We equip yards and contractors that clean steel hulls, storage tanks and large pipes. We need a remotely driven high-pressure cleaning crawler that we can fit to each customer's pump and control desk.

1. Clean a strip at least 200 mm wide while travelling at 6 m/min or more.
2. Work in air and in sea water to 20 m (IP68). The jets must run without a time limit in both.
3. Take water from the site's pump: 275 bar, 45 l/min, through a hose with a G1/2 male end.
4. Drive on decks, vertical walls and flat bottoms, on convex plate down to 2.5 m radius and on concave plate down to 6 m.
5. Carry 20 kg of hanging hose and tether. On any of these walls, with the jets running, hold at least 1.5 times the total weight. Reckon with a friction of 0.7.
6. On flat plate, pass over weld beads and shells 12 mm high.
7. Stay in place when the power fails. The desk's stop button must work without software.
8. The tether's strength member and a separate safety line each end in an 8 mm long D-shackle. Each attachment must take 5 kN along the crawler and 2 kN square to it.
9. The tether is 14 mm thick and brings 380 V DC (800 W working load, 2.5 A at most), earth, a CAN pair and a 24 V stop loop. Its slack end must withstand a pull of 2 kN away from the steel.
10. Fit a crate of 800 x 620 x 350 mm inside and weigh no more than 75 kg in air. Two people with gloves must be able to set it on the steel and lift it off.
11. We need 30 a year. The maker is a machine shop with laser cutting. Casting patterns and injection moulds are ruled out at this number.

---

## What holds it on the wall

The mass estimate is 68 kg, from the volumes of the pieces. With hose and tether that weighs (68 + 20) x 9.81 = 863 N, rounded up to 870 N. The jets push off with 0.75 kg/s x 227 m/s = 170 N. Holding 1.5 times at a friction of 0.7 therefore takes 1.5 x 870 / 0.7 + 170 = 2,030 N of pull.

| Option | At the brief's limits | Verdict |
|---|---|---|
| Suction under a 280 mm shroud | 2,030 N / 0.0616 m² = 0.33 bar, behind a skirt that opens at every 12 mm bead | Loses |
| Magnets in the wheels | Constant gap, but two people would have to break over 2,000 N to lift it off | Loses |
| Fixed belly magnets | 8 mm of clearance on flat steel; along a 2.5 m crest the plate rises 9 to 12 mm between the tyres | Touches |
| Belly magnets on lifts | Follow the plate, and back off for handling | Chosen |

Two rows stand 182 mm before and behind the rotor. Each has seven 52 x 28 x 25 mm blocks under a steel yoke. I estimate 1,700 N a row across a loaded gap of 9.5 mm. On a flat wall that holds (3,400 - 170) x 0.7 / 870 = 2.6 times. A build at the brief's limit of 75 kg would still hold 2.4 times.

## Following the plate and riding over beads

Two self-locking motor jacks carry each row, 9 mm down and 16 mm up. They are rated 3,000 N a row against 1,700 N. Load cells let the controller keep the pull constant.

Jacks at 5 mm/s can't dodge a bead, so each row also gives 8 mm upward. Its two springs, at 45 N/mm and compressed by 13 mm, carry 2 x 45 x 13 = 1,170 N of the pull. A 30 degree skid round each can lifts the rest. Its slope ends 13.8 mm above the steel.

## Wheels and drives

Four driven wheels steer by skidding. Steered wheels would scrub less, but need four more sealed pivots and drives. The frame is rigid, since the magnets do the following.

| Case, per wheel | Torque |
|---|---|
| Climb | 870 x 0.1 / 4 = 22 N m |
| 12 mm bead | (3,400 + 670) / 4 = 1,018 N on the tyre, x 47.5 mm lever = 48 N m |
| Turn on a deck | 0.7 x 1,018 N x 250/350 x 0.1 = 51 N m |
| Turn on a wall | about 59 N m, estimated |
| Tyre slides at a grip of 1.0 | 1,018 x 0.1 = 102 N m |

Each wheel has a sealed pod with a 0.5 N m motor, a 36/57 spur pair and a 160:1 strain wave reducer: 253:1 in all. At 70 % efficiency the motor gives 88 N m. The reducer is rated 52 N m, with 120 N m repeated peaks, so a turn on a wall uses its peak range. The drivers limit the wheel to 110 N m. At 3,000 rpm the 200 mm tyre travels 7.4 m/min.

The wheel runs on two 40 degree angular-contact bearings, back to back. A turn tilts it with 509 N x 0.1 m + 1,018 N x 0.045 m = 97 N m, which puts about 3 kN on one bearing of 9.3 kN static rating. The carrier reaches into the wheel's dish, which keeps this lever short. Two 10 bar lip seals face 2 bar of sea.

A spring-applied brake of 0.4 N m holds 0.4 x 253 = 101 N m at the wheel.

## A jet cross that spins itself

A motor for the rotor would need another shaft seal and more power. Instead, four nozzles on a 120 mm radius lean by 8 degrees: 170 N x sin 8° x 0.12 m = 2.8 N m at rest. In air the torque is gone when the nozzles run at 227 x sin 8° = 32 m/s, or 2,500 rpm. The seals allow 3,000.

Under water the rotor makes only about 300 rpm. At 7.4 m/min the jets' tracks then lie 123 / (5 x 4) = 6 mm apart, so round 1.1 mm jets would leave stripes. The nozzles therefore throw 40 degree fans, 2 x 20 x tan 20° = 14.6 mm wide on flat plate. On a 2.5 m crest, where they stand only 8 mm off, 25 degree fans would be 3.5 mm wide; these are 5.8 mm, against tracks 5 mm apart at 6 m/min.

The fans must stand square to their path. The copper washer under each nozzle is ground to between 0.6 and 1.0 mm, in steps of 0.1. A step turns the M10 x 1 thread by 36 degrees, so every fan ends within 18 degrees of square and keeps 95 % of its width.

Those seals are floating carbide rings with a gap, so nothing rubs at 275 bar. Water enters between two of equal bore, which leaves no pressure thrust on the bearings. Vents lead the leakage away, and lip seals above them protect the bearings.

The feed pipe is 10 x 1.5 mm tube: 27.5 x 7 / (2 x 1.5) = 64 MPa. The shroud's rim stands 1.8 mm lower than the nozzles, so a shell meets the rim first.

## Frame and fall protection

A 10 mm chassis plate joins two sides. Each side is a pair of 8 mm plates with two pods and a foam float between them. When a wheel lifts, each side twists against the chassis with an estimated 510 N m. Two 6 mm dowels 256 mm apart share it, 2.0 kN each. Their holes leave only 2 mm of the chassis plate above and below, whose strength has to be worked out before release. The U-shaped electronics box stands round the swivel and stiffens the plate with eight screws.

Both shackles go to bushed eyes in the chassis tongue: 5,000 / (14 x 10) = 36 MPa. The tether clamp is outside that path and is screwed through the plastic beam to a metal bar held in both sides.

## Pieces for thirty machines a year

| Family | Material | Process and what it asks |
|---|---|---|
| Chassis, side plates | aluminium 6061-T6 | laser; seating edges milled, dowel holes reamed |
| Box, pod bodies, covers | aluminium 6061-T6 | milled from solid; rooms with round corners |
| Rims, bearing carriers | aluminium 6061-T6 | turned; the carrier's bearing seat and spigot in one chucking |
| Wheel shafts, hubs, swivel, spindle | stainless 316 | turned; seal tracks ground and chromed |
| Motor and input shafts | 42CrMo4 | turned, fits ground |
| Pinion, gear | 16MnCr5 | hobbed, case-hardened |
| Jet cross | stainless 316 | turned pieces, TIG-welded on locating flats |
| Shroud | aluminium 5052-H32 | spun over a mandrel |
| Magnet yokes, cans | steel S235, stainless 316 | laser; milled |
| End beams, floats | HDPE, foam | milled |
| Tyres | natural rubber | pressed onto the rim; 120 a year justify one press mould |

Motors, reducers, brakes, encoders, drivers, jacks, bearings, seals, magnets, nozzles and connectors are bought.

## Power, signals and stopping

A converter in the box makes 48 V. Four drives at 170 W and four jacks at 30 W take 800 W. Two braided lines run to each pod, one for power and one for signals, with differently coded plugs. The 24 V stop loop is the brakes' only supply and also feeds the drivers' safe-torque-off inputs, so opening it stops the crawler without software.

## Building and servicing it

1. Build pods and swivel on the bench; test each pod with air.
2. Fit box and swivel to the chassis, then pipe, shroud and cross; proof-test the water circuit and vacuum-test the box.
3. Stack each side on its inner plate and slide its dowels into the chassis, with the anchor bar between the sides.
4. Add beams, lines and wheels. The magnet rows come last, pinned to their jacks.

A pod comes out once both end beams and the handle, rail and outer plate of its side are off: the beams cover the rail's screws. The handles must come off before the lid, because their brackets stand over its rim.

## Check against the brief

| Need | Verdict |
|---|---|
| 1 Width, speed | Size and speed met: 240 mm across the nozzles, 7.4 m/min, less where the jacks lag on changing curves. Cleaning to be tested: the fans overlap under water too, but they cut less deeply than round jets |
| 2 Air and 20 m | Rotor speed met: 2,500 rpm in air, 3,000 allowed; sealing, the zinc anodes' protection in sea water, and the box's heat in air, to be tested |
| 3 Water | G1/2 port met; strength at 275 bar to be proof-tested; flow through four 1.1 mm orifices to be tested |
| 4 Curves | Jack travel met when driving straight along or across the curve: at most 12 mm up and 8 mm down needed, 16 and 9 available. On a slant, on three wheels, one row can need more than 9 mm down: the hold left then has to be worked out, and below 1.5 times the jacks' stroke and the guide slots must grow |
| 5 Holding | Missed: repeated turns can crack the inner side plates and drop the crawler. The magnets' pull holds 2.6 times on a flat wall and (3,400 - 170) / 870 = 3.7 times under a flat bottom; about 1.8 estimated on a slant, on three wheels; to be tested |
| 6 Beads | Met by geometry on flat plate: 13.8 mm; the push that this takes on a wall is to be tested |
| 7 Power loss, stop | Brakes met: 101 N m a wheel against 870 x 0.1 / 3 = 29 N m on three wheels. Stop met: the opened loop applies the brakes and cuts the drives without software. The jacks are specified as self-locking, to be tested at a row's 2,300 N |
| 8 Attachments | 36 MPa at 5 kN; 2 kN square to it bends the tongue's root to 2,000 x 52 / (102 x 10² / 6) = 61 MPa; yield is 240 MPa; both to be proof-loaded |
| 9 Supply, tether | Supply met if converter and electronics lose less than 150 W: 800 W of load against 380 x 2.5 = 950 W; anchor bar met: 145 MPa at 2 kN, yield 240 MPa; the clamp's grip to be tested |
| 10 Crate, mass, lifting | Size met: 700 x 548 x 308 mm. 68 kg estimated, without thicker side plates, to be weighed. Lifting takes 337 N a person off the planks, with 40 x 106 mm of room in each handle for a gloved hand, to be tested |
| 11 Volume and tooling | Met: no castings or injection moulds |

Weak spots, of which I don't accept the inner side plates as they stand:
- **Jacks:** I know of no stock actuator of this force in this size, so they are made to order, 120 a year. If no maker takes that on, the hangers must be redrawn round a thicker one.
- **Crests:** driving over a 2.5 m crest, the shroud's rim clears only 6 mm. Higher growth there has to be scraped first.
- **Inner side plates:** a turn on three wheels bends them to an estimated 150 MPa, and to about yield at one hole's edge. Repeated turns can crack them there and drop the crawler from a wall, so they must be thicker; a fatigue calculation has to give the size. Each millimetre adds 0.29 kg for the pair, out of the 7 kg that are left.
- **Lifting:** straight off the steel, with about 160 N of magnet pull left, each person would lift (68 x 9.81 + 160) / 2 = 414 N, which is heavy and can injure a back. Two bevelled wooden planks, 25 mm thick, therefore come with the crawler. On a deck it drives onto them with its magnets up, one plank under the wheels of each side. The pull halves about every 5.5 mm, so 7 N is left and each person lifts (68 x 9.81 + 7) / 2 = 337 N. That is still heavy, so a sling with two 1 m legs comes with it too, and a hoist takes over where there is one. Planks and sling aren't in the model yet. Whether two people may lift this much without a hoist is still to be asked of the buyer. Each handle is proof-loaded with 1,700 N, twice the whole weight and pull, which puts 1,700 x 106 / 4 / 402 = 112 MPa in its bar. On a wall the safety line is drawn taut before the magnets go up, and bears the crawler as long as they are up, as their 160 x 0.7 = 112 N of grip can't.

The model that follows doesn't have the thicker side plates yet. They hold up the crawler's release, as does the strength still to be worked out at the chassis plate's dowel holes.

design.py (build123d, millimetres) builds the pieces and their assembly, and ends with product, the parts list, where each made piece names the folder of its shop programs. Its other words: bodies: what moves as one, the first standing still; joins: how the copies of a body hold; joints: a tree, each at 0 in the pose drawn; stops: copies that meet at the end of a range; couples: gears, screws, belts and cables; rolls: how it runs on the floor; springs: their two ends; cables: drawn only; order: each copy with the way it comes from, and how far; show: about six seconds of the product at work; along: threaded on before the wire is fixed; carries: the load of its use; yearly: how many are made in a year; spec: the ratings, loads, sizes and flows of such a product; drives: what moves each axis; tools: tool points with their payload; tolerances: datums, sizes and fits that matter, by piece. Part 1 of 4:

FILE: design.py
"""High-pressure cleaning crawler: four driven wheels on sealed pods, belly magnets and a self-spinning jet cross."""

import math
from collections import namedtuple

from build123d import *


# ---------------------------------------------------------------- Kinds of feature

UP, DOWN = (0, 0, 1), (0, 0, -1)
COARSE = {3: 0.5, 4: 0.7, 5: 0.8, 6: 1.0, 8: 1.25, 10: 1.5}  # ISO 261
CLEAR = {3: 3.4, 4: 4.5, 5: 5.5, 6: 6.6, 8: 9, 10: 11}  # ISO 273
SINK = {4: 9, 5: 11.2, 6: 13.4, 8: 17.9}  # ISO 10642
PIPE_3_8, PIPE_3_8_PITCH = 16.66, 1.337  # G3/8, ISO 1179-1 ports
PIPE_1_2, PIPE_1_2_PITCH = 20.955, 1.814  # G1/2
EDGE = 0.5  # lead-in chamfer
SLIP, PRESS = 0.04, 0.01  # off a spigot; onto a bearing journal
CORD, GROOVE_W, GROOVE_DEEP = 2, 2.7, 1.5  # O-rings
WAVE_GAP, WAVE_BITE = 0.5, 0.1  # wave washers take up the end float of the fast shafts
CLIP_PLAY = 0.15  # between a hub and the groove of its E-clip
SEAL_GRIP = 0.2  # a rubber-cased seal is this much larger than its seat

Holes = namedtuple("Holes", "name at way d depth through pitch sink ream flat pointed", defaults=(False, None, None, False, False, False))
Keyway = namedtuple("Keyway", "shaft width high sunk hub_deep start length")


def polar(r, angle, centre=(0, 0)):
    return centre[0] + r * math.cos(math.radians(angle)), centre[1] + r * math.sin(math.radians(angle))


def bolt_circle(d, count, first=0, centre=(0, 0)):
    return [polar(d / 2, first + k * 360 / count, centre) for k in range(count)]


def level(points, z):
    return [(x, y, z) for x, y in points]


def both_ends(points):
    return [(side * x, y) for side in (1, -1) for x, y in points]


def both_sides(points):
    return [(x, side * y) for side in (1, -1) for x, y in points]


def tapped(name, at, way, size, depth, through=False, pitch=None):
    return Holes(name, at, way, size, depth, through, pitch or COARSE[size])


def clearance(name, at, way, size, depth, sunk=False):
    return Holes(name, at, way, CLEAR[size], depth, True, sink=SINK[size] if sunk else None)


def core_drill(holes):
    """Diameter and depth of the hole that is drilled for a thread."""
    d = holes.d - holes.pitch
    return (round(d, 1) if d < 13 else math.floor(2 * d) / 2), holes.depth + (0 if holes.through else 2 * holes.pitch)


def pilot_drill(holes):
    """Diameter and depth of the hole that is drilled for a reamer."""
    return round(holes.d - (0.2 if holes.d < 13 else 0.5), 1), holes.depth + 0.6


def steps(start, *lands):
    """Half outline (radius, z) of a turned face: each land is a diameter and the z at which it ends."""
    points = []
    for d, end in lands:
        points += [(d / 2, start), (d / 2, end)]
        start = end
    return points


def broken(points, side=1, edge=EDGE):
    """The outline with a lead-in on each corner that stands out; side is 1 for an outside, -1 for a bore."""
    def in_groove(k):
        k -= k % 2
        return 0 < k < len(points) - 2 and all(side * (points[n][0] - points[k][0]) > 0 for n in (k - 1, k + 2)) and points[k + 1][1] - points[k][1] < 8

    out = []
    for k, (r, z) in enumerate(points):
        beside = k + (1 if k % 2 else -1)
        rise = side * (r - points[beside][0]) if 0 <= beside < len(points) else math.inf
        c = 0 if rise < math.inf and in_groove(beside) else min(edge, round(0.2 * rise, 1))
        if c <= 0:
            out.append((r, z))
        else:
            out += [(r, z - c), (r - side * c, z)] if k % 2 else [(r - side * c, z), (r, z + c)]
    return out


def section(outside, bore=None):
    """The half section of a round piece, to be revolved about z."""
    bore = bore or [(0, outside[0][1]), (0, outside[-1][1])]
    return Face(Wire.make_polygon([(r, 0, z) for r, z in [*outside, *reversed(bore)]]))


def rounded(circles, grow=0, z=0):
    """The outline that a belt takes round circles (x, y, radius), listed anticlockwise."""
    pairs = list(zip(circles, circles[1:] + circles[:1]))
    normals = [math.degrees(math.atan2(b[1] - a[1], b[0] - a[0]) - math.acos((a[2] - b[2]) / math.dist(a[:2], b[:2]))) for a, b in pairs]
    on = lambda circle, angle: (*polar(circle[2] + grow, angle, circle), z)
    edges = []
    for (a, b), before, after in zip(pairs, normals[-1:] + normals, normals):
        edges.append(Edge.make_three_point_arc(on(a, before), on(a, before + (after - before) % 360 / 2), on(a, after)))
        edges.append(Edge.make_line(on(a, after), on(b, after)))
    return Face(Wire(edges))


def cylinder(d, start, end, at=(0, 0), mode=Mode.ADD):
    with Locations((*at, (start + end) / 2)):
        Cylinder(d / 2, abs(end - start), mode=mode)


def drill(*patterns):
    """Cuts patterns of holes in the piece that is being built; threads are plain, at their major diameter."""
    for holes in patterns:
        wall = [(holes.d / 2, -1), (holes.d / 2, holes.depth)]
        if holes.sink:
            wall[:1] = [(holes.sink / 2, -1), (holes.sink / 2, 0), (holes.d / 2, (holes.sink - holes.d) / 2)]
        if holes.pitch and not holes.through or holes.ream and holes.pointed:
            d, depth = core_drill(holes) if holes.pitch else pilot_drill(holes)
            wall += [(d / 2, holes.depth), (d / 2, depth)]
        point = holes.pointed * wall[-1][0] / math.tan(math.radians(59))
        tool = Solid.revolve(section(wall, [(0, -1), (0, wall[-1][1] + point)]), 360, Axis.Z)
        with Locations(*[Plane(origin=at, z_dir=holes.way) for at in holes.at]):
            add(tool, mode=Mode.SUBTRACT)


def key_shape(key):
    """A parallel key, DIN 6885 A, where it lies on the +x side of its shaft."""
    with BuildPart(mode=Mode.PRIVATE) as part:
        with BuildSketch(Plane.YZ.offset(key.shaft / 2 - key.sunk)):
            with Locations((0, key.start + key.length / 2)):
                SlotOverall(key.length, key.width, rotation=90)
        extrude(amount=key.high)
    return part.part


def key_reach(key):
    """From the axis to the bottom of the hub's keyway."""
    return key.shaft / 2 + key.hub_deep


def broach(key, start, end):
    with Locations((key_reach(key) / 2, 0, (start + end) / 2)):
        Box(key_reach(key), key.width, end - start, mode=Mode.SUBTRACT)


# ---------------------------------------------------------------- Main sizes

FRAME_X, FRAME_TOP = 195, 250  # half length and height of the yellow frame
PLATE, INNER_Y = 8, 116
POD_Y, POD_W = INNER_Y + PLATE, 90
OUTER_Y = POD_Y + POD_W
AXLE_X, TYRE_D, TYRE_W = 250, 200, 58
AXLE_Z = TYRE_D / 2
POD_SLOPE = 30

# ---------------------------------------------------------------- Pod: origin on the axle at the inner face, x down the slope, z toward the wheel

COVER = 8
BODY_IN, BODY_OUT = COVER, POD_W - COVER
POD_OUTLINE = [(0, 0, 64), (10, 24, 54), (-100, 34, 44), (-108, -34, 36)]
POD_BACK = POD_OUTLINE[1][1] + POD_OUTLINE[1][2]
POD_ROOM = [(0, 0, 49), (10, 24, 39), (-91, 42, 21), (-76, -13, 36)]
POD_RIM = 15
WEB_IN, WEB_OUT = 24, 54
GEAR_ROOMS = {"gear": POD_ROOM[:2], "pinion": [POD_ROOM[3], (-58, -10, 32)]}  # they run into each other
WINDOW = [(-55, 46, 17), (-88, 46, 17)]  # a shaft for the leads, from the sockets to the motor room; a wall of 5 shuts it off from the gears
SEAL_LINE = 3.2  # the covers' O-rings, outside the room
COVER_SCREWS = [(-100, 72), (-45, 72), polar(48, 80, POD_OUTLINE[1]), polar(48, 10, POD_OUTLINE[1]), polar(58, -40), (-15, -58), (-97, -54), (-121, -13), (-121, 25)]
DOWELS, DOWEL_D, DOWEL_DEEP = [(-121, 6), polar(58, -14)], 4, 6
INNER_MOUNTS = [(-129, 37), (-127, 15), (-80, -60.5)]  # a key reaches them past box, beam and chassis
POD_PINS, POD_PIN_D, POD_PIN_LONG = [(-122, -50), (-134, 0)], 6, 14  # dowels in the inner side plate set each axle
PLATE_PIN_ZONE, COVER_PIN_ZONE = 0.04, 0.02  # position of their holes, so that both dowels enter at once
OUTER_MOUNTS = [(-131, 44), (-131, 6), (-131, -32)]  # a key reaches them past the tyre
TEST_PORT_X, TEST_PORT_D, TEST_PORT_PITCH = -76, 16, 1.5
POD_SOCKETS = [(-54, 35), (-73, 48)]  # power, signals
SOCKET_D, SOCKET_PITCH, SOCKET_LONG, PLUG_END = 10, 1, 12, 17
CODINGS, JACK_CODING = {"Power": (0, 90), "Signal": (0, 150)}, (0, 120)  # where the two keys of each kind of connector stand, so that no plug enters the other kind
BACK_RECESS, BACK_PLUG = (7, 5), 8  # in the pods the leads plug into the sockets' backs
BOSS_D, BOSS_H = 44, 3

# Gearing: 57/36 x 160 = 253 to 1; at an efficiency of 0.7 the motor's rated 0.5 N m is 88 N m at the wheel, of which the reducer bears 52 for good and 120 in peaks.
# At a grip of 0.7 a climb takes 22 N m a wheel, a turn on a deck 51, and one on a wall 59; at a grip of 1.0 a tyre slides at 102 at most
MODULE, PINION_TEETH, GEAR_TEETH, REDUCER_RATIO, BACKLASH = 1.5, 36, 57, 160, 0.1
MOTOR_ANGLE = 190
MOTOR_AT = polar(MODULE * (PINION_TEETH + GEAR_TEETH) / 2, MOTOR_ANGLE)
PINION_Z, GEAR_Z = (12, 22), (13, 20)

# Motor, brake and encoder
LIP_Z, MOTOR_LIP_D = 27, 18
STATOR_D, STATOR_BORE, STATOR_Z, ROTOR_D, ROTOR_BORE, ROTOR_Z = 50, 30, (34, 52), 29.2, 12, (35, 51)
BEARINGS = {"686": (6, 13, 5), "688": (8, 16, 5), "6900": (10, 22, 6), "6804": (20, 32, 7), "7005": (25, 47, 12)}
SHIELD_D, SHIELD_Z, SHIELD_SCREWS, BRAKE_SCREWS = 66, (52.5, 60), bolt_circle(58, 3, 60), bolt_circle(30, 3, 0)
LEAD_HOLE, LEAD_HOLE_D = polar(21.5, 180), 5
BRAKE_D, BRAKE_END, ENCODER_END = 36, 73, 78
MOTOR_FLAT, MOTOR_FLAT_Z = 3, 61
ENCODER_RING_Z, ENCODER_RING_END, ENCODER_RING_BORE, RING_WASHER_T = BRAKE_END + 0.5, ENCODER_END - 1.5, 6, 0.5
MOTOR_SHAFT_END = ENCODER_RING_END - 0.3
RING_SCREW_HOLE = tapped("encoder ring screw", [(0, 0, MOTOR_SHAFT_END)], DOWN, 3, 6.5)
PINION_KEY = Keyway(8, 2, 2, 1.2, 1, 13, 8)
PINION_CLIP_Z = (PINION_Z[0] - CLIP_PLAY - 0.75, PINION_Z[0] - CLIP_PLAY)
MOTOR_SHAFT = broken(steps(9.5, (7.98, PINION_CLIP_Z[0]), (6, PINION_CLIP_Z[1]), (7.98, PINION_Z[1]), (10 + PRESS, 33), (13.5, ROTOR_Z[0]),
                           (ROTOR_BORE - SLIP, ROTOR_Z[1]), (10.4, SHIELD_Z[0]), (8 + PRESS, 58), (8 - SLIP, ENCODER_RING_Z), (ENCODER_RING_BORE - 0.02, MOTOR_SHAFT_END)), edge=0.3)
PINION = steps(PINION_Z[0], (MODULE * (PINION_TEETH + 2), PINION_Z[1]))
PINION_BORE = broken(steps(PINION_Z[0], (PINION_KEY.shaft, PINION_Z[1])), -1, 0.3)
SHIELD = broken(steps(SHIELD_Z[0], (STATOR_D - SLIP, WEB_OUT), (SHIELD_D, SHIELD_Z[1])), edge=0.3)
SHIELD_WASHER_Z = SHIELD_Z[0] + BEARINGS["688"][2]
SHIELD_BORE = broken(steps(SHIELD_Z[0], (16, SHIELD_WASHER_Z + WAVE_GAP), (13, SHIELD_Z[1])), -1, 0.3)
SHIELD_HOLES = [
    clearance("shield screws", level(SHIELD_SCREWS, SHIELD_Z[1]), DOWN, 3, SHIELD_Z[1] - WEB_OUT),
    tapped("brake screws", level(BRAKE_SCREWS, SHIELD_Z[1]), DOWN, 3, SHIELD_Z[1] - SHIELD_Z[0], True),
    Holes("stator lead", level([LEAD_HOLE], SHIELD_Z[1]), DOWN, LEAD_HOLE_D, SHIELD_Z[1] - SHIELD_Z[0], True)]

# High-torque strain wave reducer of size 20 and its input shaft
SPLINE_D, SPLINE_Z, SPLINE_LIP_D, SPLINE_SCREWS = 70, (LIP_Z, 35), 54, bolt_circle(62, 12)
CUP_D, CUP_FLOOR, CUP_END, CUP_SCREWS = 51, 50.5, 53, bolt_circle(24, 8)
WAVE_Z, PILOT_Z, COVER_BEARING_Z = (25, 37), 51, 2
PILOT_END = PILOT_Z + BEARINGS["686"][2]
INPUT_KEY = Keyway(10, 3, 3, 1.8, 1.4, 15, 20)
INPUT_CLIP_Z = (WAVE_Z[1] + CLIP_PLAY, WAVE_Z[1] + CLIP_PLAY + 1.05)
INPUT_SHAFT = broken(steps(COVER_BEARING_Z, (10 + PRESS, COVER), (13.5, GEAR_Z[0]), (9.98, INPUT_CLIP_Z[0]), (8, INPUT_CLIP_Z[1]), (9.98, 41),
                           (8, PILOT_Z), (6 + PRESS / 2, PILOT_END)), edge=0.3)
GEAR_HUB_R, GEAR_HUB_ROOT = 10, 1
GEAR = [*steps(GEAR_Z[0], (MODULE * (GEAR_TEETH + 2), GEAR_Z[1])), (GEAR_HUB_R + GEAR_HUB_ROOT, GEAR_Z[1]), *steps(GEAR_Z[1] + GEAR_HUB_ROOT, (2 * GEAR_HUB_R, WAVE_Z[0]))]
GEAR_BORE = broken(steps(GEAR_Z[0], (INPUT_KEY.shaft, WAVE_Z[0])), -1, 0.3)

# Wheel shaft and its carrier: the hub screw clamps hub, sleeve and the paired bearings against the flange.
# Back to back, their 40 degree contact lines stand 42 apart: a turn's 100 N m of tilt puts 3 kN on one of them, a third of its static rating
WHEEL_BEARING_Z, SHAFT_SEAL_Z, CARRIER_END, HUB_Z = (64, 76, 88), (92, 99), 106, (108, 117, 140)
BORE_CLIP_Z, SHAFT_D, SHAFT_GROOVE_Z, SHAFT_FLANGE_END, SHAFT_SHOULDER_D = (62.15, 64), 25, (101, 101 + GROOVE_W), 63, 31
SHAFT_FLANGE_D = 33  # the lugs of the DIN 472 circlip pass over it
CARRIER_SCREWS, CARRIER_SEAL_D = bolt_circle(82, 6, 30), 92
CARRIER = broken(steps(44, (SPLINE_D - SLIP, POD_W), (99, CARRIER_END)), edge=0.5)
CARRIER_BORE = broken(steps(44, (54, 58), (47, BORE_CLIP_Z[0]), (49.5, BORE_CLIP_Z[1]), (47, WHEEL_BEARING_Z[2]), (41, 90), (34, SHAFT_SEAL_Z[0]), (40, CARRIER_END)), -1)
CARRIER_HOLES = [tapped("carrier screws", level(CARRIER_SCREWS, POD_W), UP, 5, 10)]
WHEEL_KEY = Keyway(SHAFT_D, 8, 7, 4, 3.3, 109.5, 28)
SHAFT_END = HUB_Z[2] - 0.5
WHEEL_SHAFT = broken(steps(CUP_FLOOR, (16 - SLIP, CUP_END), (SHAFT_FLANGE_D, SHAFT_FLANGE_END), (SHAFT_SHOULDER_D, WHEEL_BEARING_Z[0]), (SHAFT_D + PRESS, WHEEL_BEARING_Z[2] - 1),
                           (SHAFT_D - 0.02, SHAFT_GROOVE_Z[0]), (SHAFT_D - 2 * GROOVE_DEEP, SHAFT_GROOVE_Z[1]), (SHAFT_D - 0.02, SHAFT_END)))
WHEEL_SHAFT_BORE = [*broken(steps(CUP_FLOOR, (13, PILOT_END + WAVE_GAP), (10, 58)), -1, 0.3)[:-2], (5, 58), (0, 58)]
SLEEVE_D = 30
SLEEVE, SLEEVE_BORE = [broken(steps(WHEEL_BEARING_Z[2], (d, HUB_Z[0])), side) for d, side in ((SLEEVE_D, 1), (SHAFT_D, -1))]
CUP_HOLES = tapped("flexspline screws", level(CUP_SCREWS, CUP_END), UP, 5, 7)
SHAFT_END_HOLE = tapped("hub screw", [(0, 0, SHAFT_END)], DOWN, 8, 19)
RIM_SCREWS = bolt_circle(57, 6, 30)
HUB = broken(steps(HUB_Z[0], (72, HUB_Z[1]), (40 - SLIP, HUB_Z[2])))
HUB_BORE = broken(steps(HUB_Z[0], (WHEEL_KEY.shaft, HUB_Z[2])), -1, 0.3)
HUB_HOLES = [tapped("rim screws", level(RIM_SCREWS, HUB_Z[1]), DOWN, 6, HUB_Z[1] - HUB_Z[0], True)]
HUB_WASHER_D, HUB_WASHER_T = 32, 8
HUB_WASHER_HOLES = [clearance("hub screw", [(0, 0, HUB_WASHER_T)], DOWN, 8, HUB_WASHER_T, True)]

# Wheel, about its middle plane
RIM_D, RIM_DISH, RIM_WEB = 178, 166, 8
WHEEL_Z = HUB_Z[1] + RIM_WEB / 2
RIM = broken(steps(-TYRE_W / 2, (RIM_D, TYRE_W / 2)))
RIM_BORE = broken(steps(-TYRE_W / 2, (RIM_DISH, -RIM_WEB / 2), (40, RIM_WEB / 2), (RIM_DISH, TYRE_W / 2)), -1)
RIM_HOLES = [clearance("rim screws", level(RIM_SCREWS, RIM_WEB / 2), DOWN, 6, RIM_WEB),
             Holes("drain holes", level(bolt_circle(118, 6), RIM_WEB / 2), DOWN, 25, RIM_WEB, True)]
LUGS, LUG_ANGLE, TREAD_DEEP, TREAD_GAP, TREAD_FLANK, CENTRE_GROOVE, SHOULDER = 28, 42, 5, 2.5, 27, 2.5, 2


def pod_face_holes(mounts, z, way):
    return [tapped("cover screws", level(COVER_SCREWS, z), way, 4, 10), tapped("mounting screws", level(mounts, z), way, 8, 17)]


def cover_holes(mounts, z, way):
    return [clearance("cover screws", level(COVER_SCREWS, z), way, 4, COVER, True), clearance("mounting screws", level(mounts, z), way, 8, COVER)]


BODY_INNER_HOLES = [*pod_face_holes(INNER_MOUNTS, BODY_IN, UP), Holes("dowels", level(DOWELS, BODY_IN), UP, DOWEL_D - 0.02, DOWEL_DEEP + 1, ream=True),
                    clearance("circular spline screws", level(SPLINE_SCREWS, WEB_IN), UP, 3, LIP_Z - WEB_IN)]
BODY_OUTER_HOLES = pod_face_holes(OUTER_MOUNTS, BODY_OUT, DOWN)
BODY_WEB_HOLES = tapped("shield screws", [(MOTOR_AT[0] + x, MOTOR_AT[1] + y, WEB_OUT) for x, y in SHIELD_SCREWS], DOWN, 3, 7)
TEST_PORT = tapped("test port", [(TEST_PORT_X, POD_BACK, POD_W / 2)], (0, -1, 0), TEST_PORT_D, POD_RIM, True, TEST_PORT_PITCH)
BODY_BORES = [("reducer lip", (0, 0), SPLINE_LIP_D, WEB_IN), ("reducer seat", (0, 0), SPLINE_D, LIP_Z), ("bearing lip", MOTOR_AT, MOTOR_LIP_D, WEB_IN),
              ("motor bearing seat", MOTOR_AT, BEARINGS["6900"][1], LIP_Z), ("stator seat", MOTOR_AT, STATOR_D, STATOR_Z[0])]  # from the web's outer face
INNER_COVER_HOLES = [*cover_holes(INNER_MOUNTS, 0, UP), tapped("line sockets", level(POD_SOCKETS, 0), UP, SOCKET_D, COVER, True, SOCKET_PITCH)]
COVER_DOWEL_HOLES = [Holes(name, level(at, COVER), DOWN, d + 0.03, COVER, True, ream=True) for name, at, d in (("dowels", DOWELS, DOWEL_D), ("pod dowels", POD_PINS, POD_PIN_D))]
COVER_BORES = [("bearing seat", BEARINGS["6900"][1], COVER_BEARING_Z), ("relief", MOTOR_LIP_D, 1)]
OUTER_COVER_HOLES = [*cover_holes(OUTER_MOUNTS, POD_W, DOWN), clearance("carrier screws", level(CARRIER_SCREWS, POD_W), DOWN, 5, COVER)]
OUTER_COVER_BORE = SPLINE_D + 0.2

# ---------------------------------------------------------------- Frame: side pieces lie in x and height, their thickness along z

BEAM_X, BEAM_DEEP, BEAM_TAB, BEAM_SCREWS_X, BEAM_HOLE = 138, 40, 8, (145, 173), (167, 92)
LEDGE_Z, SCREW_LINE_Y = FRAME_TOP - BEAM_TAB, INNER_Y + PLATE / 2
RAIL_D, RAIL_WALL, RAIL_X, RAIL_Y, RAIL_Z, RAIL_BEND, RAIL_HOLE = 20, 2, 154, 257, 232, 35, 21
PLUG_HEAD = 4  # the rail runs on to the inner plate
TIES, TIE_D = both_ends([(65, 236)]), 12
HANDLE_D, HANDLE_Z, BRACKET_T, BRACKET_R = 16, 298, 4, 10  # 40 of room for a gloved hand
BRACKET_FEET = both_ends([(33, 206)])
BRACKET_WINDOW = [(14, 216, 4), (0, 260, 4), (-14, 216, 4)]
CHASSIS_Z = (105, 115)
CHASSIS_SCREWS_X = (-100, -60, -20, 20, 60, 100)  # the end screws hold the plate against the pull of the pods, and stand as near them as their heads allow
# Two dowels, pressed into each inner plate, stand in the chassis plate's edge and carry the frame's twist when a wheel lifts
SIDE_PINS, SIDE_PIN_LONG, SIDE_PIN_DEEP, SIDE_PIN_PLAY = both_ends([(128, sum(CHASSIS_Z) / 2)]), 20, 12.5, 0.07
SKIRT_LINE, FLOAT_BOTTOM, FLOAT_PLAY = 100, 120, 0.2
PLATE_WINDOWS, PLATE_WINDOW, WINDOW_CORNER = both_ends([(40, 152)]), (64, 56), 12  # they lighten the inner plates, between box and float, and stop short of the end screws

# Each magnet row hangs on two jacks, and slides in slots in the legs of the inner side plates
MAGNET_X, MAGNET_GAP, MAGNET_BLOCK, MAGNET_BLOCKS, YOKE_T = 182, 11, (52, 28, 25), 7, 8
YOKE_Z = MAGNET_GAP + MAGNET_BLOCK[2]
YOKE_TOP = YOKE_Z + YOKE_T
ROW_DOWN, JACK_UP, ROW_GIVE = 9, 16, 8
ROW_UP = JACK_UP + ROW_GIVE
GUIDE_X, GUIDE_W, GUIDE_H, GUIDE_PLAY = 172, 14, 22, 0.25
LEG_X, LEG_Z, SLOT_TOP, STRAP_SCREWS_X = 150, YOKE_TOP - ROW_DOWN, YOKE_TOP + GUIDE_H + ROW_UP, (157.5, 187)
JACK_Y, JACK_BLOCK_W, JACK_BLOCK_Y, JACK_BLOCK_Z, JACK_BLOCK_SCREWS_Z = 82, 25, 66, (130, 160), (136, 154)
SLOT = [(GUIDE_X - GUIDE_W / 2, LEG_Z), (GUIDE_X - GUIDE_W / 2, SLOT_TOP), (GUIDE_X + GUIDE_W / 2, SLOT_TOP), (GUIDE_X + GUIDE_W / 2, LEG_Z)]
INNER_OUTLINE = [(125, SKIRT_LINE), (LEG_X, 60), (LEG_X, LEG_Z), *SLOT, (FRAME_X, LEG_Z), (FRAME_X, LEDGE_Z), (BEAM_X, LEDGE_Z), (BEAM_X, FRAME_TOP)]
OUTER_OUTLINE, OUTER_CORNER = [(135, FLOAT_BOTTOM), (FRAME_X, 200), (FRAME_X, FRAME_TOP)], 2  # clears the tyres
CLAMP_AT, CLAMP_PLATE, CLAMP_BOLTS, CLAMP_SCREWS, CLAMP_H, CLAMP_CBORE = (-182, -83), (28, 66, 8), 13, 26, 33, 9.5  # DIN 3015-1 group 2
# The clamp only leads the slack end of the tether to its socket. It is screwed through the beam to a bar that lies in windows of both side plates
ANCHOR, ANCHOR_TOP, ANCHOR_END, ANCHOR_PLAY = 15, FRAME_TOP - BEAM_DEEP, POD_Y - 0.5, 0.4


def pod_point(x, y):
    """Where a point of a front pod lies on the side plates."""
    return polar(y, 90 - POD_SLOPE, polar(x, -POD_SLOPE, (AXLE_X, AXLE_Z)))


INNER_BOLTS, OUTER_BOLTS = [both_ends([pod_point(*p) for p in mounts]) for mounts in (INNER_MOUNTS, OUTER_MOUNTS)]
PIN_PLACES = both_ends([pod_point(*p) for p in POD_PINS])
JACK_BLOCK_SCREWS = both_ends([(MAGNET_X, z) for z in JACK_BLOCK_SCREWS_Z])
RAIL_ENDS = both_ends([(RAIL_X, RAIL_Z)])
PIN_HOLES = Holes("pod and chassis dowels", level(PIN_PLACES + SIDE_PINS, PLATE), DOWN, POD_PIN_D - 0.02, PLATE, True, ream=True, flat=True)
INNER_PLATE_HOLES = [
    clearance("pod screws", level(INNER_BOLTS, 0), UP, 8, PLATE, True),
    clearance("jack block screws", level(JACK_BLOCK_SCREWS, PLATE), DOWN, 6, PLATE, True),
    clearance("rail screws", level(RAIL_ENDS, 0), UP, 6, PLATE, True),
    clearance("tie bar screws", level(TIES, 0), UP, 5, PLATE, True),
    clearance("chassis screws", [(x, sum(CHASSIS_Z) / 2, 0) for x in CHASSIS_SCREWS_X], UP, 5, PLATE),
    tapped("bracket screws", level(BRACKET_FEET, 0), UP, 6, PLATE, True)]
INNER_EDGE_HOLES = [
    tapped("beam screws", level(both_ends([(x, LEDGE_Z) for x in BEAM_SCREWS_X]), PLATE / 2), (0, -1, 0), 4, 10),
    tapped("strap screws", level(both_ends([(x, LEG_Z) for x in STRAP_SCREWS_X]), PLATE / 2), (0, 1, 0), 4, 10)]
OUTER_PLATE_HOLES = [
    clearance("pod screws", level(OUTER_BOLTS, PLATE), DOWN, 8, PLATE, True),
    clearance("tie bar screws", level(TIES, PLATE), DOWN, 5, PLATE, True),
    tapped("bracket screws", level(BRACKET_FEET, PLATE), DOWN, 6, PLATE, True)]
FLOAT_W = POD_W - 2 * FLOAT_PLAY
FLOAT_HOLES = [Holes("rail", level(RAIL_ENDS, FLOAT_W), DOWN, RAIL_HOLE, FLOAT_W, True), Holes("tie bars", level(TIES, FLOAT_W), DOWN, TIE_D + 0.5, FLOAT_W, True)]
BEAM_HOLES = [clearance("beam screws", level(both_sides([(x, SCREW_LINE_Y) for x in BEAM_SCREWS_X]), FRAME_TOP), DOWN, 4, BEAM_TAB),
              Holes("accessory holes", level(both_sides([BEAM_HOLE]), FRAME_TOP), DOWN, 13, BEAM_DEEP, True)]
BEAM_CLAMP_HOLES = clearance("clamp plate screws", [(-CLAMP_AT[0], -CLAMP_AT[1] + side * CLAMP_SCREWS, FRAME_TOP) for side in (1, -1)], DOWN, 5, BEAM_DEEP)
ANCHOR_HOLES = tapped("clamp plate screws", [(0, CLAMP_AT[1] + side * CLAMP_SCREWS, ANCHOR / 2) for side in (1, -1)], DOWN, 5, ANCHOR, True)
BEAM_PLAY = 0.3
CLAMP_PLATE_HOLES = [tapped("clamp bolts", level(both_sides([(0, CLAMP_BOLTS)]), CLAMP_PLATE[2]), DOWN, 6, CLAMP_PLATE[2], True),
                     clearance("plate screws", level(both_sides([(0, CLAMP_SCREWS)]), CLAMP_PLATE[2]), DOWN, 5, CLAMP_PLATE[2])]
TIE_BAR = broken(steps(0, (TIE_D, POD_W)))
TIE_BAR_HOLES = [tapped("end", [(0, 0, POD_W)], DOWN, 5, 10), tapped("end", [(0, 0, 0)], UP, 5, 10)]
HANDLE_LONG = POD_W + 2 * PLATE
HANDLE = broken(steps(0, (HANDLE_D, HANDLE_LONG)))
HANDLE_HOLES = [tapped("end", [(0, 0, HANDLE_LONG)], DOWN, 6, 14), tapped("end", [(0, 0, 0)], UP, 6, 14)]
RAIL_PLUG = broken(steps(0, (RAIL_D, PLUG_HEAD), (RAIL_D - 2 * RAIL_WALL - 0.2, 22)))
RAIL_PLUG_HOLE = tapped("rail screw", [(0, 0, 0)], UP, 6, 14)

# ---------------------------------------------------------------- Chassis and electronics box, in place

BOX_X, BOX_Y, BAY_R, BOX_CORNER = 137, 115, 56, 3
BOX_WALL, BOX_FLOOR, BOX_TOP, ROOM_CORNER = 12, 125, 185, 10
GASKET_T, GASKET_GAP, LIMITER_D, LID_T = 2, 1.6, 6, 3  # the lid is screwed down on rings that lie in the gasket
LID_Z = BOX_TOP + GASKET_GAP
LID_TOP = LID_Z + LID_T
LID_X, LID_Y, LID_R = BOX_X - BOX_WALL / 2, BOX_Y - BOX_WALL / 2, BAY_R + BOX_WALL / 2
LID_SCREWS = [*both_sides([*[(k * LID_X / 2, LID_Y) for k in range(-2, 3)], *[(k * LID_X / 2, LID_R) for k in range(-2, 1)], polar(LID_R, 30), (LID_X, LID_Y / 2)]), (LID_X, 0)]
BOX_SCREWS = both_sides([(-110, LID_Y), (-120, LID_R), (0, LID_R), (LID_X, 85)])  # the box stiffens the chassis against twist, so each arm's end is held at both walls
SOCKET_LEVELS = (160, 140)
REAR_SOCKETS = [(x, BAY_R, z) for x in (-107, -87) for z in SOCKET_LEVELS]
FRONT_SOCKETS = [(BOX_X, y, z) for y in (58, 36) for z in SOCKET_LEVELS]
JACK_SOCKETS, SOCKET_WELL = [(60, 55), (62, -80), (-117, -85), (-117, 85)], 22  # in the floor, through wells in the chassis plate
SPLICE_X, SPLICE_D, SPLICE_LONG = -168, 9, 24  # under the rear beam the rubber tails meet the braided lines
SPLICES = [(SPLICE_X, y, z) for y, (_, _, z) in zip((15, 11, -8, -6), REAR_SOCKETS)]
TETHER_AT, TETHER_D, TETHER_THREAD, TETHER_TOP, TETHER_SCREWS = (33, -82), 24, 30, 26, both_sides(both_ends([(14, 14)]))
TETHER_FLANGE, TETHER_GASKET_T, TETHER_GAP, SCREW_SEAL_T = (36, 3), 1, 0.8, 1
TETHER_Z = LID_TOP + TETHER_GAP
DRIVERS, DRIVER_SIZE, DRIVER_SCREWS, DRIVER_LANES = [(x, 86) for x in (-58, -8, 42, 92)], (46, 30, 14), [(18, 10), (-18, -10)], (-8, 0, 8)
DRIVER_TOP, DRIVER_PLUG, TETHER_BACK, PROBE_AT = BOX_FLOOR + DRIVER_SIZE[2], 9, 14, (52, -96)
DRIVER_CODINGS = {"Motor": -4, "Feedback": 0, "Supply": 4}  # where the coding rib of each header stands
TETHER_RECESS, TETHER_PLUG = (16, 6), 9  # the leads plug into the socket's back
CONVERTER_AT, CONVERTER_SIZE, CONVERTER_SCREWS = (-55, -85.5), (110, 32, 11), both_sides(both_ends([(51, 12)]))
CONVERTER_BLOCK, CONVERTER_BLOCK_X = (12, 22, 10), 38  # its terminals
EARTH_AT, LUG_T, LUG_LONG, EARTH_WASHER_T, SENSOR_AT = (8, -96), 0.8, 14, 0.5, (BOX_X, -70, SOCKET_LEVELS[0])
EARTH_PAD = Holes("earth pad, kept bare", level([EARTH_AT], BOX_FLOOR), DOWN, 10, 0.2, flat=True)  # the toothed washer bites into it from under the lug
EARTH_Z, EARTH_LOCK_T = BOX_FLOOR - EARTH_PAD.depth, 1.8
BOX_TEST_PORT_AT = (BOX_X, 0, SOCKET_LEVELS[1])  # the closed box is vacuum-tested here, and plugged like the pods
BOARD_AT, BOARD_SIZE, BOARD_SCREWS, STANDOFF = (98, -34), (48, 116, 1.6), both_ends([(19.5, y) for y in (-53.5, 0, 53.5)]), 6
BOARD_Z = BOX_FLOOR + STANDOFF
BOARD_OUTLETS, BOARD_JACKS = [(x, y) for y in (26, 44) for x in (-14.5, 14.5)], (0, 53)  # to the four drivers; to the jacks
BOARD_SUPPLY, BOARD_BUS, BOARD_PROBE, BOARD_SENSOR = (-17, -11), (-19, -26.5), (-9, -52), (5, -52)


def moved(points, *centres):
    return [(cx + x, cy + y) for cx, cy in centres for x, y in points]


BOX_TOP_HOLES = tapped("lid screws", level(LID_SCREWS, BOX_TOP), DOWN, 4, 10)
BOX_BOTTOM_HOLES = tapped("chassis screws", level(BOX_SCREWS, CHASSIS_Z[1]), UP, 5, 12)
BOX_JIG_HOLES = [
    tapped("drivers, board and converter", level(moved(DRIVER_SCREWS, *DRIVERS) + moved(BOARD_SCREWS, BOARD_AT) + moved(CONVERTER_SCREWS, CONVERTER_AT), BOX_FLOOR), DOWN, 3, 7),
    tapped("earth screw", level([EARTH_AT], EARTH_Z), DOWN, 4, 6.3),
    tapped("jack sockets", level(JACK_SOCKETS, CHASSIS_Z[1]), UP, SOCKET_D, BOX_FLOOR - CHASSIS_Z[1], True, SOCKET_PITCH),
    tapped("rear line sockets", REAR_SOCKETS, (0, 1, 0), SOCKET_D, BOX_WALL, True, SOCKET_PITCH),
    tapped("front line sockets and depth sensor", [*FRONT_SOCKETS, SENSOR_AT], (-1, 0, 0), SOCKET_D, BOX_WALL, True, SOCKET_PITCH),
    tapped("test port", [BOX_TEST_PORT_AT], (-1, 0, 0), TEST_PORT_D, BOX_WALL, True, TEST_PORT_PITCH)]
LID_HOLES = [tapped("tether socket screws", level(moved(TETHER_SCREWS, TETHER_AT), LID_T), DOWN, 3, LID_T, True)]
CHASSIS_FRONT, TONGUE_X, TONGUE_R, TONGUE_ROOT = 145, -240, 14, 90
CHASSIS_EDGE_STOCK = 1  # the inner side plates seat on the two long edges, which are milled square
TONGUE_SLOT = 3  # takes up the length of the feed pipe
TONGUE_NECK, NECK_CORNER = 51, 8  # under the rear beam it clears the jacks
CHASSIS_T = CHASSIS_Z[1] - CHASSIS_Z[0]
CHASSIS_WINDOWS, CHASSIS_WINDOW = both_sides([(-25, 85)]), (100, 26)  # they lighten the plate, and let the water cool the box's floor
# A fall is held by two bushed eyes in the tongue, at the height of the centre of mass, each rated 5 kN and sized for an 8 mm long D-shackle.
# One takes the thimble of the tether's aramid strength member, the other the safety line and the hose's whip check; neither clamp nor socket is in that path
EYES, EYE_BORE, EYE_D, EYE_GRIP, EYE_FLANGE = both_sides([(-189, 29)]), 10, 14, 0.04, (20, 2)
EYE_BUSH = broken(steps(CHASSIS_Z[0], (EYE_D + EYE_GRIP, CHASSIS_Z[1]), (EYE_FLANGE[0], CHASSIS_Z[1] + EYE_FLANGE[1])), edge=0.3)
EYE_BUSH_BORE = steps(CHASSIS_Z[0], (EYE_BORE, CHASSIS_Z[1] + EYE_FLANGE[1]))
ANODES, ANODE_D, ANODE_T = both_sides([(100, 35)]), 50, 12

# ---------------------------------------------------------------- Swivel, jet cross and shroud, in place

# Water enters from the side between two floating gap seals, which don't rub: each passes 0.8 l/min through 0.01 of gap, and the pressure puts no thrust on the bearings.
# Above the vents two pressure lip seals, back to back, keep water from the bearings, which are greased for life and stand in air.
# The cross needs no brake. Its jets (170 N, 227 m/s) lean by 8 degrees and give 2.8 N m at rest; under water the arms' drag holds it to 300 to 400 rpm.
# In air the torque is gone when the nozzles run as fast as the jets go backward, at 2,500 rpm, under the gap seals' 3,000: it works wet or dry without a time limit
SWIVEL_D, SWIVEL_Z, FLANGE_D, FLANGE_TOP, CAP_TOP = 62, (67, 198), 100, 125, 210
CBORE_D, CBORE_EDGE = 11, 0.3
FLANGE_SCREWS, CAP_SCREWS, PULLER_AT = bolt_circle(82, 4, 45), bolt_circle(48, 4, 45), (-10, 0)
FOOT_D, WATER_Z, WATER_BORE, PORT_FACE, PORT_DEEP = 70, 82, 8, -33, 13.5
TRACK_D, SEAL_GAP, SEAL_W, SEAL_D, SEAL_Z = 18, 0.02, 10, (30, 26), (69, 87)  # the upper seal is the smaller, so it passes clear of the port
THROAT_D, VENT_Z, END_PLAY, SPINDLE_BEARING_Z = 21, 120, 0.3, (142, 183)
OIL_SEAL_D, OIL_SEAL_W, OIL_SEAL_Z, SEAL_CLIP_Z, SEAL_CLIP_D = 28, 6, 126, (138, 139.3), 29.4
CAP_SPIGOT_Z, CAP_GROOVE_Z, CAP_ROOF, CBORE_DEEP = SPINDLE_BEARING_Z[1] + BEARINGS["6804"][2] + END_PLAY, (192.5, 192.5 + GROOVE_W), 199, 6.5
SWIVEL = broken(steps(SWIVEL_Z[0], (FOOT_D, CHASSIS_Z[1]), (FLANGE_D, FLANGE_TOP), (SWIVEL_D, SWIVEL_Z[1])), edge=1)
SWIVEL_BORE = broken(steps(SWIVEL_Z[0], (SEAL_D[0], SEAL_Z[1]), (SEAL_D[1], SEAL_Z[1] + SEAL_W), (THROAT_D, OIL_SEAL_Z), (OIL_SEAL_D, SEAL_CLIP_Z[0]), (SEAL_CLIP_D, SEAL_CLIP_Z[1]),
                           (OIL_SEAL_D, SPINDLE_BEARING_Z[0]), (32, SWIVEL_Z[1])), -1)
SWIVEL_HOLES = [
    tapped("cap screws", level(CAP_SCREWS, SWIVEL_Z[1]), DOWN, 6, 13),
    tapped("gland screws", level(CAP_SCREWS, SWIVEL_Z[0]), UP, 6, 13),
    clearance("flange screws", level(FLANGE_SCREWS, FLANGE_TOP), DOWN, 6, FLANGE_TOP - CHASSIS_Z[1]),
    *[Holes("leak vent", [(0, side * FLANGE_D / 2, VENT_Z)], (0, -side, 0), 5, (FLANGE_D - THROAT_D) / 2 + 1, True) for side in (1, -1)]]
SWIVEL_PORT = [
    Holes("spot face", [(-FOOT_D / 2, 0, WATER_Z)], (1, 0, 0), 23, FOOT_D / 2 + PORT_FACE, flat=True),
    Holes("water way", [(PORT_FACE, 0, WATER_Z)], (1, 0, 0), WATER_BORE, 19.5, True),
    tapped("inlet port G3/8", [(PORT_FACE, 0, WATER_Z)], (1, 0, 0), PIPE_3_8, PORT_DEEP, pitch=PIPE_3_8_PITCH)._replace(flat=True)]
CAP = broken(steps(CAP_SPIGOT_Z, (32 - SLIP, CAP_GROOVE_Z[0]), (32 - 2 * GROOVE_DEEP, CAP_GROOVE_Z[1]), (32 - SLIP, SWIVEL_Z[1]), (SWIVEL_D, CAP_TOP)))
CAP_BORE = [*broken(steps(CAP_SPIGOT_Z, (25, CAP_ROOF)), -1)[:-2], (12.5, CAP_ROOF), (0, CAP_ROOF)]
CAP_HOLES = [
    Holes("counterbores", level(CAP_SCREWS, CAP_TOP), DOWN, CBORE_D, CBORE_DEEP, sink=CBORE_D + 2 * CBORE_EDGE, flat=True),
    clearance("cap screws", level(CAP_SCREWS, CAP_TOP - CBORE_DEEP), DOWN, 6, CAP_TOP - CBORE_DEEP - SWIVEL_Z[1])]
PULLER_HOLE = tapped("blind hole to draw the cap by", level([PULLER_AT], CAP_TOP), DOWN, 4, 7)
GLAND_Z, SHROUD_TOP, SHROUD_SCREWS, GLAND_RECESS = 57, 60, bolt_circle(76, 4), (26, 64)
GLAND = broken(steps(GLAND_Z, (SWIVEL_D, SHROUD_TOP), (88, SWIVEL_Z[0]), (SEAL_D[0] - SLIP, SEAL_Z[0])))
GLAND_BORE = steps(GLAND_Z, GLAND_RECESS, (THROAT_D, SEAL_Z[0]))
GLAND_HOLES = [clearance("gland screws", level(CAP_SCREWS, GLAND_Z), UP, 6, SWIVEL_Z[0] - GLAND_Z),
               tapped("shroud screws", level(SHROUD_SCREWS, SHROUD_TOP), UP, 5, SWIVEL_Z[0] - SHROUD_TOP, True)]
GALLERY_Z = (SEAL_Z[0] + SEAL_W, SEAL_Z[1])
GALLERY_MIDDLE = sum(GALLERY_Z) / 2
LANTERN_GALLERY = (GALLERY_MIDDLE - 2.5, GALLERY_MIDDLE + 2.5)
LANTERN = broken(steps(GALLERY_Z[0], (SEAL_D[0] - 0.1, LANTERN_GALLERY[0]), (25, LANTERN_GALLERY[1]), (SEAL_D[0] - 0.1, GALLERY_Z[1] - END_PLAY)), edge=0.2)
LANTERN_BORE = broken(steps(GALLERY_Z[0], (THROAT_D, GALLERY_Z[1] - END_PLAY)), -1, 0.2)
LANTERN_HOLES = [Holes("water way", [(*polar(12.5, a), GALLERY_MIDDLE)], (*polar(-1, a), 0), 4.5, 3, True) for a in range(0, 360, 60)]

# The spindle's nose seats on a copper washer at the bottom of the hub's bore, which centres it; the jets' torque tightens the thread
JET_HUB_D, JET_LEDGE_D, JET_NECK_D, JET_HUB_Z, JET_SEAT_Z, JET_WASHER_T = 45, 50, 24, (28, 49.5, 62), 44.5, 1
JET_THREAD, JET_PITCH, JET_CORE, JET_THREAD_Z, JET_RELIEF = 16, 1.5, 13.8, 50, (61, 64)
SPINDLE_NOSE = JET_SEAT_Z + JET_WASHER_T
SPINDLE_HEX, SPINDLE_HEX_Z, SPINDLE_TOP = 17, 191, CAP_ROOF - 1  # with the cap off, a socket holds the spindle here
COLLAR_D, COLLAR_Z = 23.5, (SPINDLE_BEARING_Z[0] + BEARINGS["6804"][2], SPINDLE_BEARING_Z[1])  # between the bearings
SPACER_D, SPACER_PLAY = (31.9, 29), 0.1  # between their outer rings
SPACER, SPACER_BORE = broken(steps(COLLAR_Z[0], (SPACER_D[0], COLLAR_Z[1] - SPACER_PLAY)), edge=0.3), steps(COLLAR_Z[0], (SPACER_D[1], COLLAR_Z[1] - SPACER_PLAY))
# The seal track is smaller than the bearings' bore; it starts with a 15 degree lead-in, and the inlets lie in a waist below the lips
LEAD_IN, WAIST_D, CHROME = (16.4, 3), 17.2, 0.02
TRACK_R = TRACK_D / 2 - CHROME  # as ground: the hard chrome brings it to size
WAIST = [(TRACK_R, GALLERY_Z[0]), *steps(GALLERY_Z[0] + 1, (WAIST_D, GALLERY_Z[1] - 1)), (TRACK_R, GALLERY_Z[1])]
SPINDLE = [*broken(steps(SPINDLE_NOSE, (JET_CORE, JET_THREAD_Z), (JET_THREAD, JET_RELIEF[0])), edge=0.3)[:-2], (JET_THREAD / 2, JET_RELIEF[0]), *steps(JET_RELIEF[0], (JET_CORE, JET_RELIEF[1])),
           (LEAD_IN[0] / 2, JET_RELIEF[1]), (TRACK_R, JET_RELIEF[1] + LEAD_IN[1]), *WAIST, (TRACK_R, SPINDLE_BEARING_Z[0] - 1),
           *broken(steps(SPINDLE_BEARING_Z[0] - 1, (20 + PRESS, COLLAR_Z[0]), (COLLAR_D, COLLAR_Z[1]), (20 + PRESS, SPINDLE_TOP)))]
SPINDLE_BORE = Holes("water way", [(0, 0, SPINDLE_NOSE)], UP, WATER_BORE, GALLERY_Z[1] - SPINDLE_NOSE)
SPINDLE_CROSS_HOLE = Holes("water inlets", [(-TRACK_D / 2, 0, GALLERY_MIDDLE)], (1, 0, 0), 5.8, TRACK_D, True)

# Each arm has a spigot and a flat at both ends. The spigots stand in reamed sockets, and the flats lie on ledges of hub and holder: they set the nozzles' tilt.
# The cross is welded in a fixture, then balanced and proof-tested at 415 bar
ARM_Z, ARM_D, ARM_WALL, JET_R, JET_TILT, ARMS = 40, 14, 3, 120, 8, range(0, 360, 90)
SPIGOT_D, SPIGOT_LONG, ARM_FLAT, ARM_FLAT_LONG, LEDGE_DROP = 12, (6, 4), 6.1, 4, 6.15
HOLDER_D, HOLDER_LEDGE_D, HOLDER_Z, NOZZLE_THREAD, NOZZLE_PITCH = 21, 25, (-13, 10), 10, 1  # nozzle port M10 x 1
ARM_SHOULDERS = (JET_HUB_D / 2, JET_R - HOLDER_D / 2)
ARM = broken(steps(ARM_SHOULDERS[0] - SPIGOT_LONG[0], (SPIGOT_D - SLIP, ARM_SHOULDERS[0]), (ARM_D, ARM_SHOULDERS[1]), (SPIGOT_D - SLIP, ARM_SHOULDERS[1] + SPIGOT_LONG[1])), edge=0.3)

ARM_BORE = steps(ARM[0][1], (ARM_D - 2 * ARM_WALL, ARM[-1][1]))
ARM_FLATS = [(0, ARM_SHOULDERS[0] + ARM_FLAT_LONG, -1), (-JET_TILT, ARM_SHOULDERS[1] - ARM_FLAT_LONG, 1)]  # turn, where it starts, the way to the arm's end
JET_HUB = broken(steps(JET_HUB_Z[0], (JET_LEDGE_D, ARM_Z - LEDGE_DROP), (JET_HUB_D, JET_HUB_Z[1]), (JET_NECK_D, JET_HUB_Z[2])))
JET_HUB_THREAD = tapped("spindle thread", [(0, 0, JET_HUB_Z[2])], DOWN, JET_THREAD, JET_HUB_Z[2] - JET_SEAT_Z - 2 * JET_PITCH, pitch=JET_PITCH)._replace(flat=True)
JET_HUB_GALLERY = Holes("gallery", [(0, 0, JET_HUB_Z[2])], DOWN, WATER_BORE, JET_HUB_Z[2] - ARM_Z + 4)
JET_HUB_HOLES = [holes for a in ARMS for holes in (
    Holes("arm socket", [(*polar(JET_HUB_D / 2, a), ARM_Z)], (*polar(-1, a), 0), SPIGOT_D, SPIGOT_LONG[0] + 1, ream=True, pointed=True),
    Holes("water way", [(*polar(ARM[0][1], a), ARM_Z)], (*polar(-1, a), 0), 5, ARM[0][1] - 2.5, True))]
NOZZLE_HEAD, NOZZLE_NOSE, NOZZLE_SHANK, NOZZLE_WASHER_T = 4.5, (6, 1.5), 7.5, 1
NOZZLE_Z = HOLDER_Z[0] - NOZZLE_WASHER_T
HOLDER = broken(steps(HOLDER_Z[0], (HOLDER_LEDGE_D, -LEDGE_DROP), (HOLDER_D, HOLDER_Z[1])))
HOLDER_THREAD = tapped("nozzle port", [(0, 0, HOLDER_Z[0])], UP, NOZZLE_THREAD, 8, pitch=NOZZLE_PITCH)
HOLDER_GALLERY = Holes("gallery", [(0, 0, HOLDER_Z[0])], UP, NOZZLE_THREAD - NOZZLE_PITCH, 17, flat=True)
HOLDER_HOLES = [Holes("arm socket", [(-HOLDER_D / 2, 0, 0)], (1, 0, 0), SPIGOT_D, SPIGOT_LONG[1] + 1, ream=True, pointed=True)]
# The nozzles stand 20 off a flat plate and 5 off the crest of one of 2 m radius. The shroud is their guard: its rim reaches 1.8 lower, and still clears that crest by 3,
# so that a shell or bead meets the rim first. Four posts lead a knock on the rim into the chassis
SHROUD_R, SHROUD_T, SHROUD_BEND, SHROUD_RIM, SHROUD_HOLE = 140, 4, 12, 19.5, SWIVEL_D + 0.5
SHROUD_POSTS = both_sides(both_ends([(90, 70)]))
SHROUD_HOLES = [clearance("shroud screws", level(SHROUD_SCREWS + SHROUD_POSTS, SHROUD_TOP), DOWN, 5, SHROUD_T), Holes("vents", level(bolt_circle(180, 8, 22.5), SHROUD_TOP), DOWN, 20, SHROUD_T, True)]
SKIRT_R, SKIRT_T, SKIRT_Z, SKIRT_WRAP, BAND_Z, BAND_BITE = SHROUD_R - 0.15, 2, (8, 42), 359.8, (29, 38), 0.25
SKIRT_FINGERS, SKIRT_SLIT = 30, (2, 16)  # slit, it folds aside finger by finger on a crest

# Inlet: along x, turned about its own z
INLET_X = (-280, -268, -262, -214)  # its front end stands clear of the raised rear yoke
# A plain tube between two ISO 8434-1 stud couplings, 10 S x G3/8: each seals on its port's face, and its nut tightens at any angle
PIPE_D, PIPE_WALL = 10, 1.5
UNION_STUD, UNION_HEX, UNION_END, UNION_TUBE_STOP, UNION_THREAD, UNION_PITCH, UNION_NUT = 12, (22, 2.5, 10), 22.5, 15, 18, 1.5, (22, 13.5, 31)
PIPE_X = (INLET_X[3] + UNION_TUBE_STOP, PORT_FACE - UNION_TUBE_STOP)
INLET = broken(steps(INLET_X[0], (50, INLET_X[1]), (36, INLET_X[2]), (44, INLET_X[3])), edge=1)
INLET_PACKING = 2  # a washer under the tongue
LOCK_WASHER_T = 2.5
INLET_FLAT = CHASSIS_Z[0] - INLET_PACKING - WATER_Z
INLET_WAY = Holes("water way", [(0, 0, INLET_X[0])], UP, 7, INLET_X[3] - INLET_X[0], True)
INLET_PORTS = [tapped("hose port G1/2", [(0, 0, INLET_X[0])], UP, PIPE_1_2, 14, pitch=PIPE_1_2_PITCH),
               tapped("pipe port G3/8", [(0, 0, INLET_X[3])], DOWN, PIPE_3_8, PORT_DEEP, pitch=PIPE_3_8_PITCH)]
INLET_BOLT = tapped("tongue bolt", [(0, INLET_FLAT, TONGUE_X)], (0, -1, 0), 10, 12.8)._replace(flat=True)
CHASSIS_HOLES = [
    tapped("swivel screws", level(FLANGE_SCREWS, CHASSIS_Z[1]), DOWN, 6, CHASSIS_T, True),
    tapped("anode screws", level(ANODES, CHASSIS_Z[1]), DOWN, 6, CHASSIS_T, True),
    tapped("shroud posts", level(SHROUD_POSTS, CHASSIS_Z[1]), DOWN, 5, CHASSIS_T, True),
    Holes("eye bushes", level(EYES, CHASSIS_Z[1]), DOWN, EYE_D, CHASSIS_T, True, ream=True),
    clearance("box screws", level(BOX_SCREWS, CHASSIS_Z[1]), DOWN, 5, CHASSIS_T),
    *[tapped("side plate screws", [(x, side * INNER_Y, sum(CHASSIS_Z) / 2) for x in CHASSIS_SCREWS_X], (0, -side, 0), 5, 14) for side in (1, -1)]]
CHASSIS_PIN_HOLES = [Holes("side plate dowels", [(x, side * INNER_Y, z) for x, z in SIDE_PINS], (0, -side, 0), POD_PIN_D + SIDE_PIN_PLAY, SIDE_PIN_DEEP + 1, ream=True) for side in (1, -1)]

# ---------------------------------------------------------------- Magnet rows, about their middle

# Tyres and yokes give 1.5, and across the 9.5 that are left the two rows pull 3,400 N. Less the jets' 170 N, at a grip of 0.7,
# that holds 2.6 times robot and hose (870 N) on a wall in air. The cans clear 8.
# The rows follow the plate: each hangs on two motor jacks, whose load cells read its pull, and the controller runs them in step to keep that at 1,700 N.
# On a convex plate of 2 m radius they stand 7 up across it and 14 up along it, and in a concave one of 5 m 3 to 9 down; the wheels slow down when the jacks lag.
# On the slant the frame stands on three wheels. For each mm that one row is lower, 40 N of its pull go to the other, which keeps the frame from rocking;
# if the lower row's springs lift it, its jacks wait and the other row pulls 2,300 N. At the worst heading that holds 1.8 times, and the cans clear 2 or more.
# Each row also gives 8 upward, on springs that carry 1,180 N of its pull at first and 450 at the end: a skid bears only the rest, and rides over 14.
# On a wall that takes 650 N of push at most, with 850 to spare. The jacks lock themselves without power, and have a hexagon to be wound by hand;
# fully up, 160 N of pull is left, to set the crawler on the steel or lift it off. The rows are drawn as they stand on flat steel.
# What the magnets leave of each can is filled with epoxy, which is not drawn
CAN_SIZE, CAN_EDGE, CAN_FLOOR, CAN_POCKET, CAN_CORNER = (58, 224), 4, 1.5, (54, 204), 5.5
CAN_BOTTOM = MAGNET_GAP - CAN_FLOOR
SKID_SIZE, SKID_CORNER, SKID_H, SKID_RUN, SKID_ANGLE = (74, 226), 12, 8, 10, 30
SKID_RISE = SKID_RUN * math.tan(math.radians(SKID_ANGLE))
CAN_SCREW_X, CAN_SCREW_Y = 15, (CAN_SIZE[1] + CAN_POCKET[1]) / 4
CAN_SCREWS = both_sides(both_ends([(CAN_SCREW_X, CAN_SCREW_Y)]))
CAN_HOLES = tapped("yoke screws", level(CAN_SCREWS, YOKE_Z), DOWN, 5, 12)
HANGERS, POSTS = both_sides([(0, JACK_Y)]), both_ends([(22, 0)])
# The yoke has no thread and no bare face in the water: posts and anodes stand on screws whose heads lie in the can's epoxy, and are bedded in sealant.
# The heads bond yoke, can and hangers to the row's own zinc anodes.
ROW_ANODES, ROW_ANODE_D, ROW_ANODE_T = both_sides([(21, 35)]), 30, 8  # the rod screws pass them while the crossheads lie on the yoke
YOKE_HOLES = [clearance("can screws", level(CAN_SCREWS, YOKE_TOP), DOWN, 5, YOKE_T),
              clearance("post and anode screws", level(moved(POSTS, *HANGERS) + ROW_ANODES, YOKE_Z), UP, 5, YOKE_T, True)]
GUIDE_BODY, GUIDE_ROOT, GUIDE_END = (42, 100, CAN_SIZE[1] / 2), 3.2, POD_Y - 1
GUIDE_HOLES = clearance("can screws", level(both_ends([(CAN_SCREW_X, CAN_SCREW_Y)]), GUIDE_H / 2), DOWN, 5, GUIDE_H)
STRAP_X, STRAP_SIZE = (LEG_X + FRAME_X) / 2, (FRAME_X - LEG_X, 12, 4)
STRAP_SCREWS = both_sides([(x - MAGNET_X, SCREW_LINE_Y) for x in STRAP_SCREWS_X])

# Hanger, about its jack: the pull draws the shoulders of two posts down onto the crosshead, against a spring under the plate that joins their tops
CROSSHEAD, ROD_D, ROD_PLAY = (60, 30, 12), 12, 0.2
CROSSHEAD_Z = (YOKE_TOP + ROW_GIVE, YOKE_TOP + ROW_GIVE + CROSSHEAD[2])
PIN_Z = sum(CROSSHEAD_Z) / 2
SPRING_D, SPRING_WIRE, SPRING_COILS, SPRING_FREE, SPRING_FITTED = 30.5, 4.5, 4.5, 48, 35  # 45 N a mm, 590 N as fitted
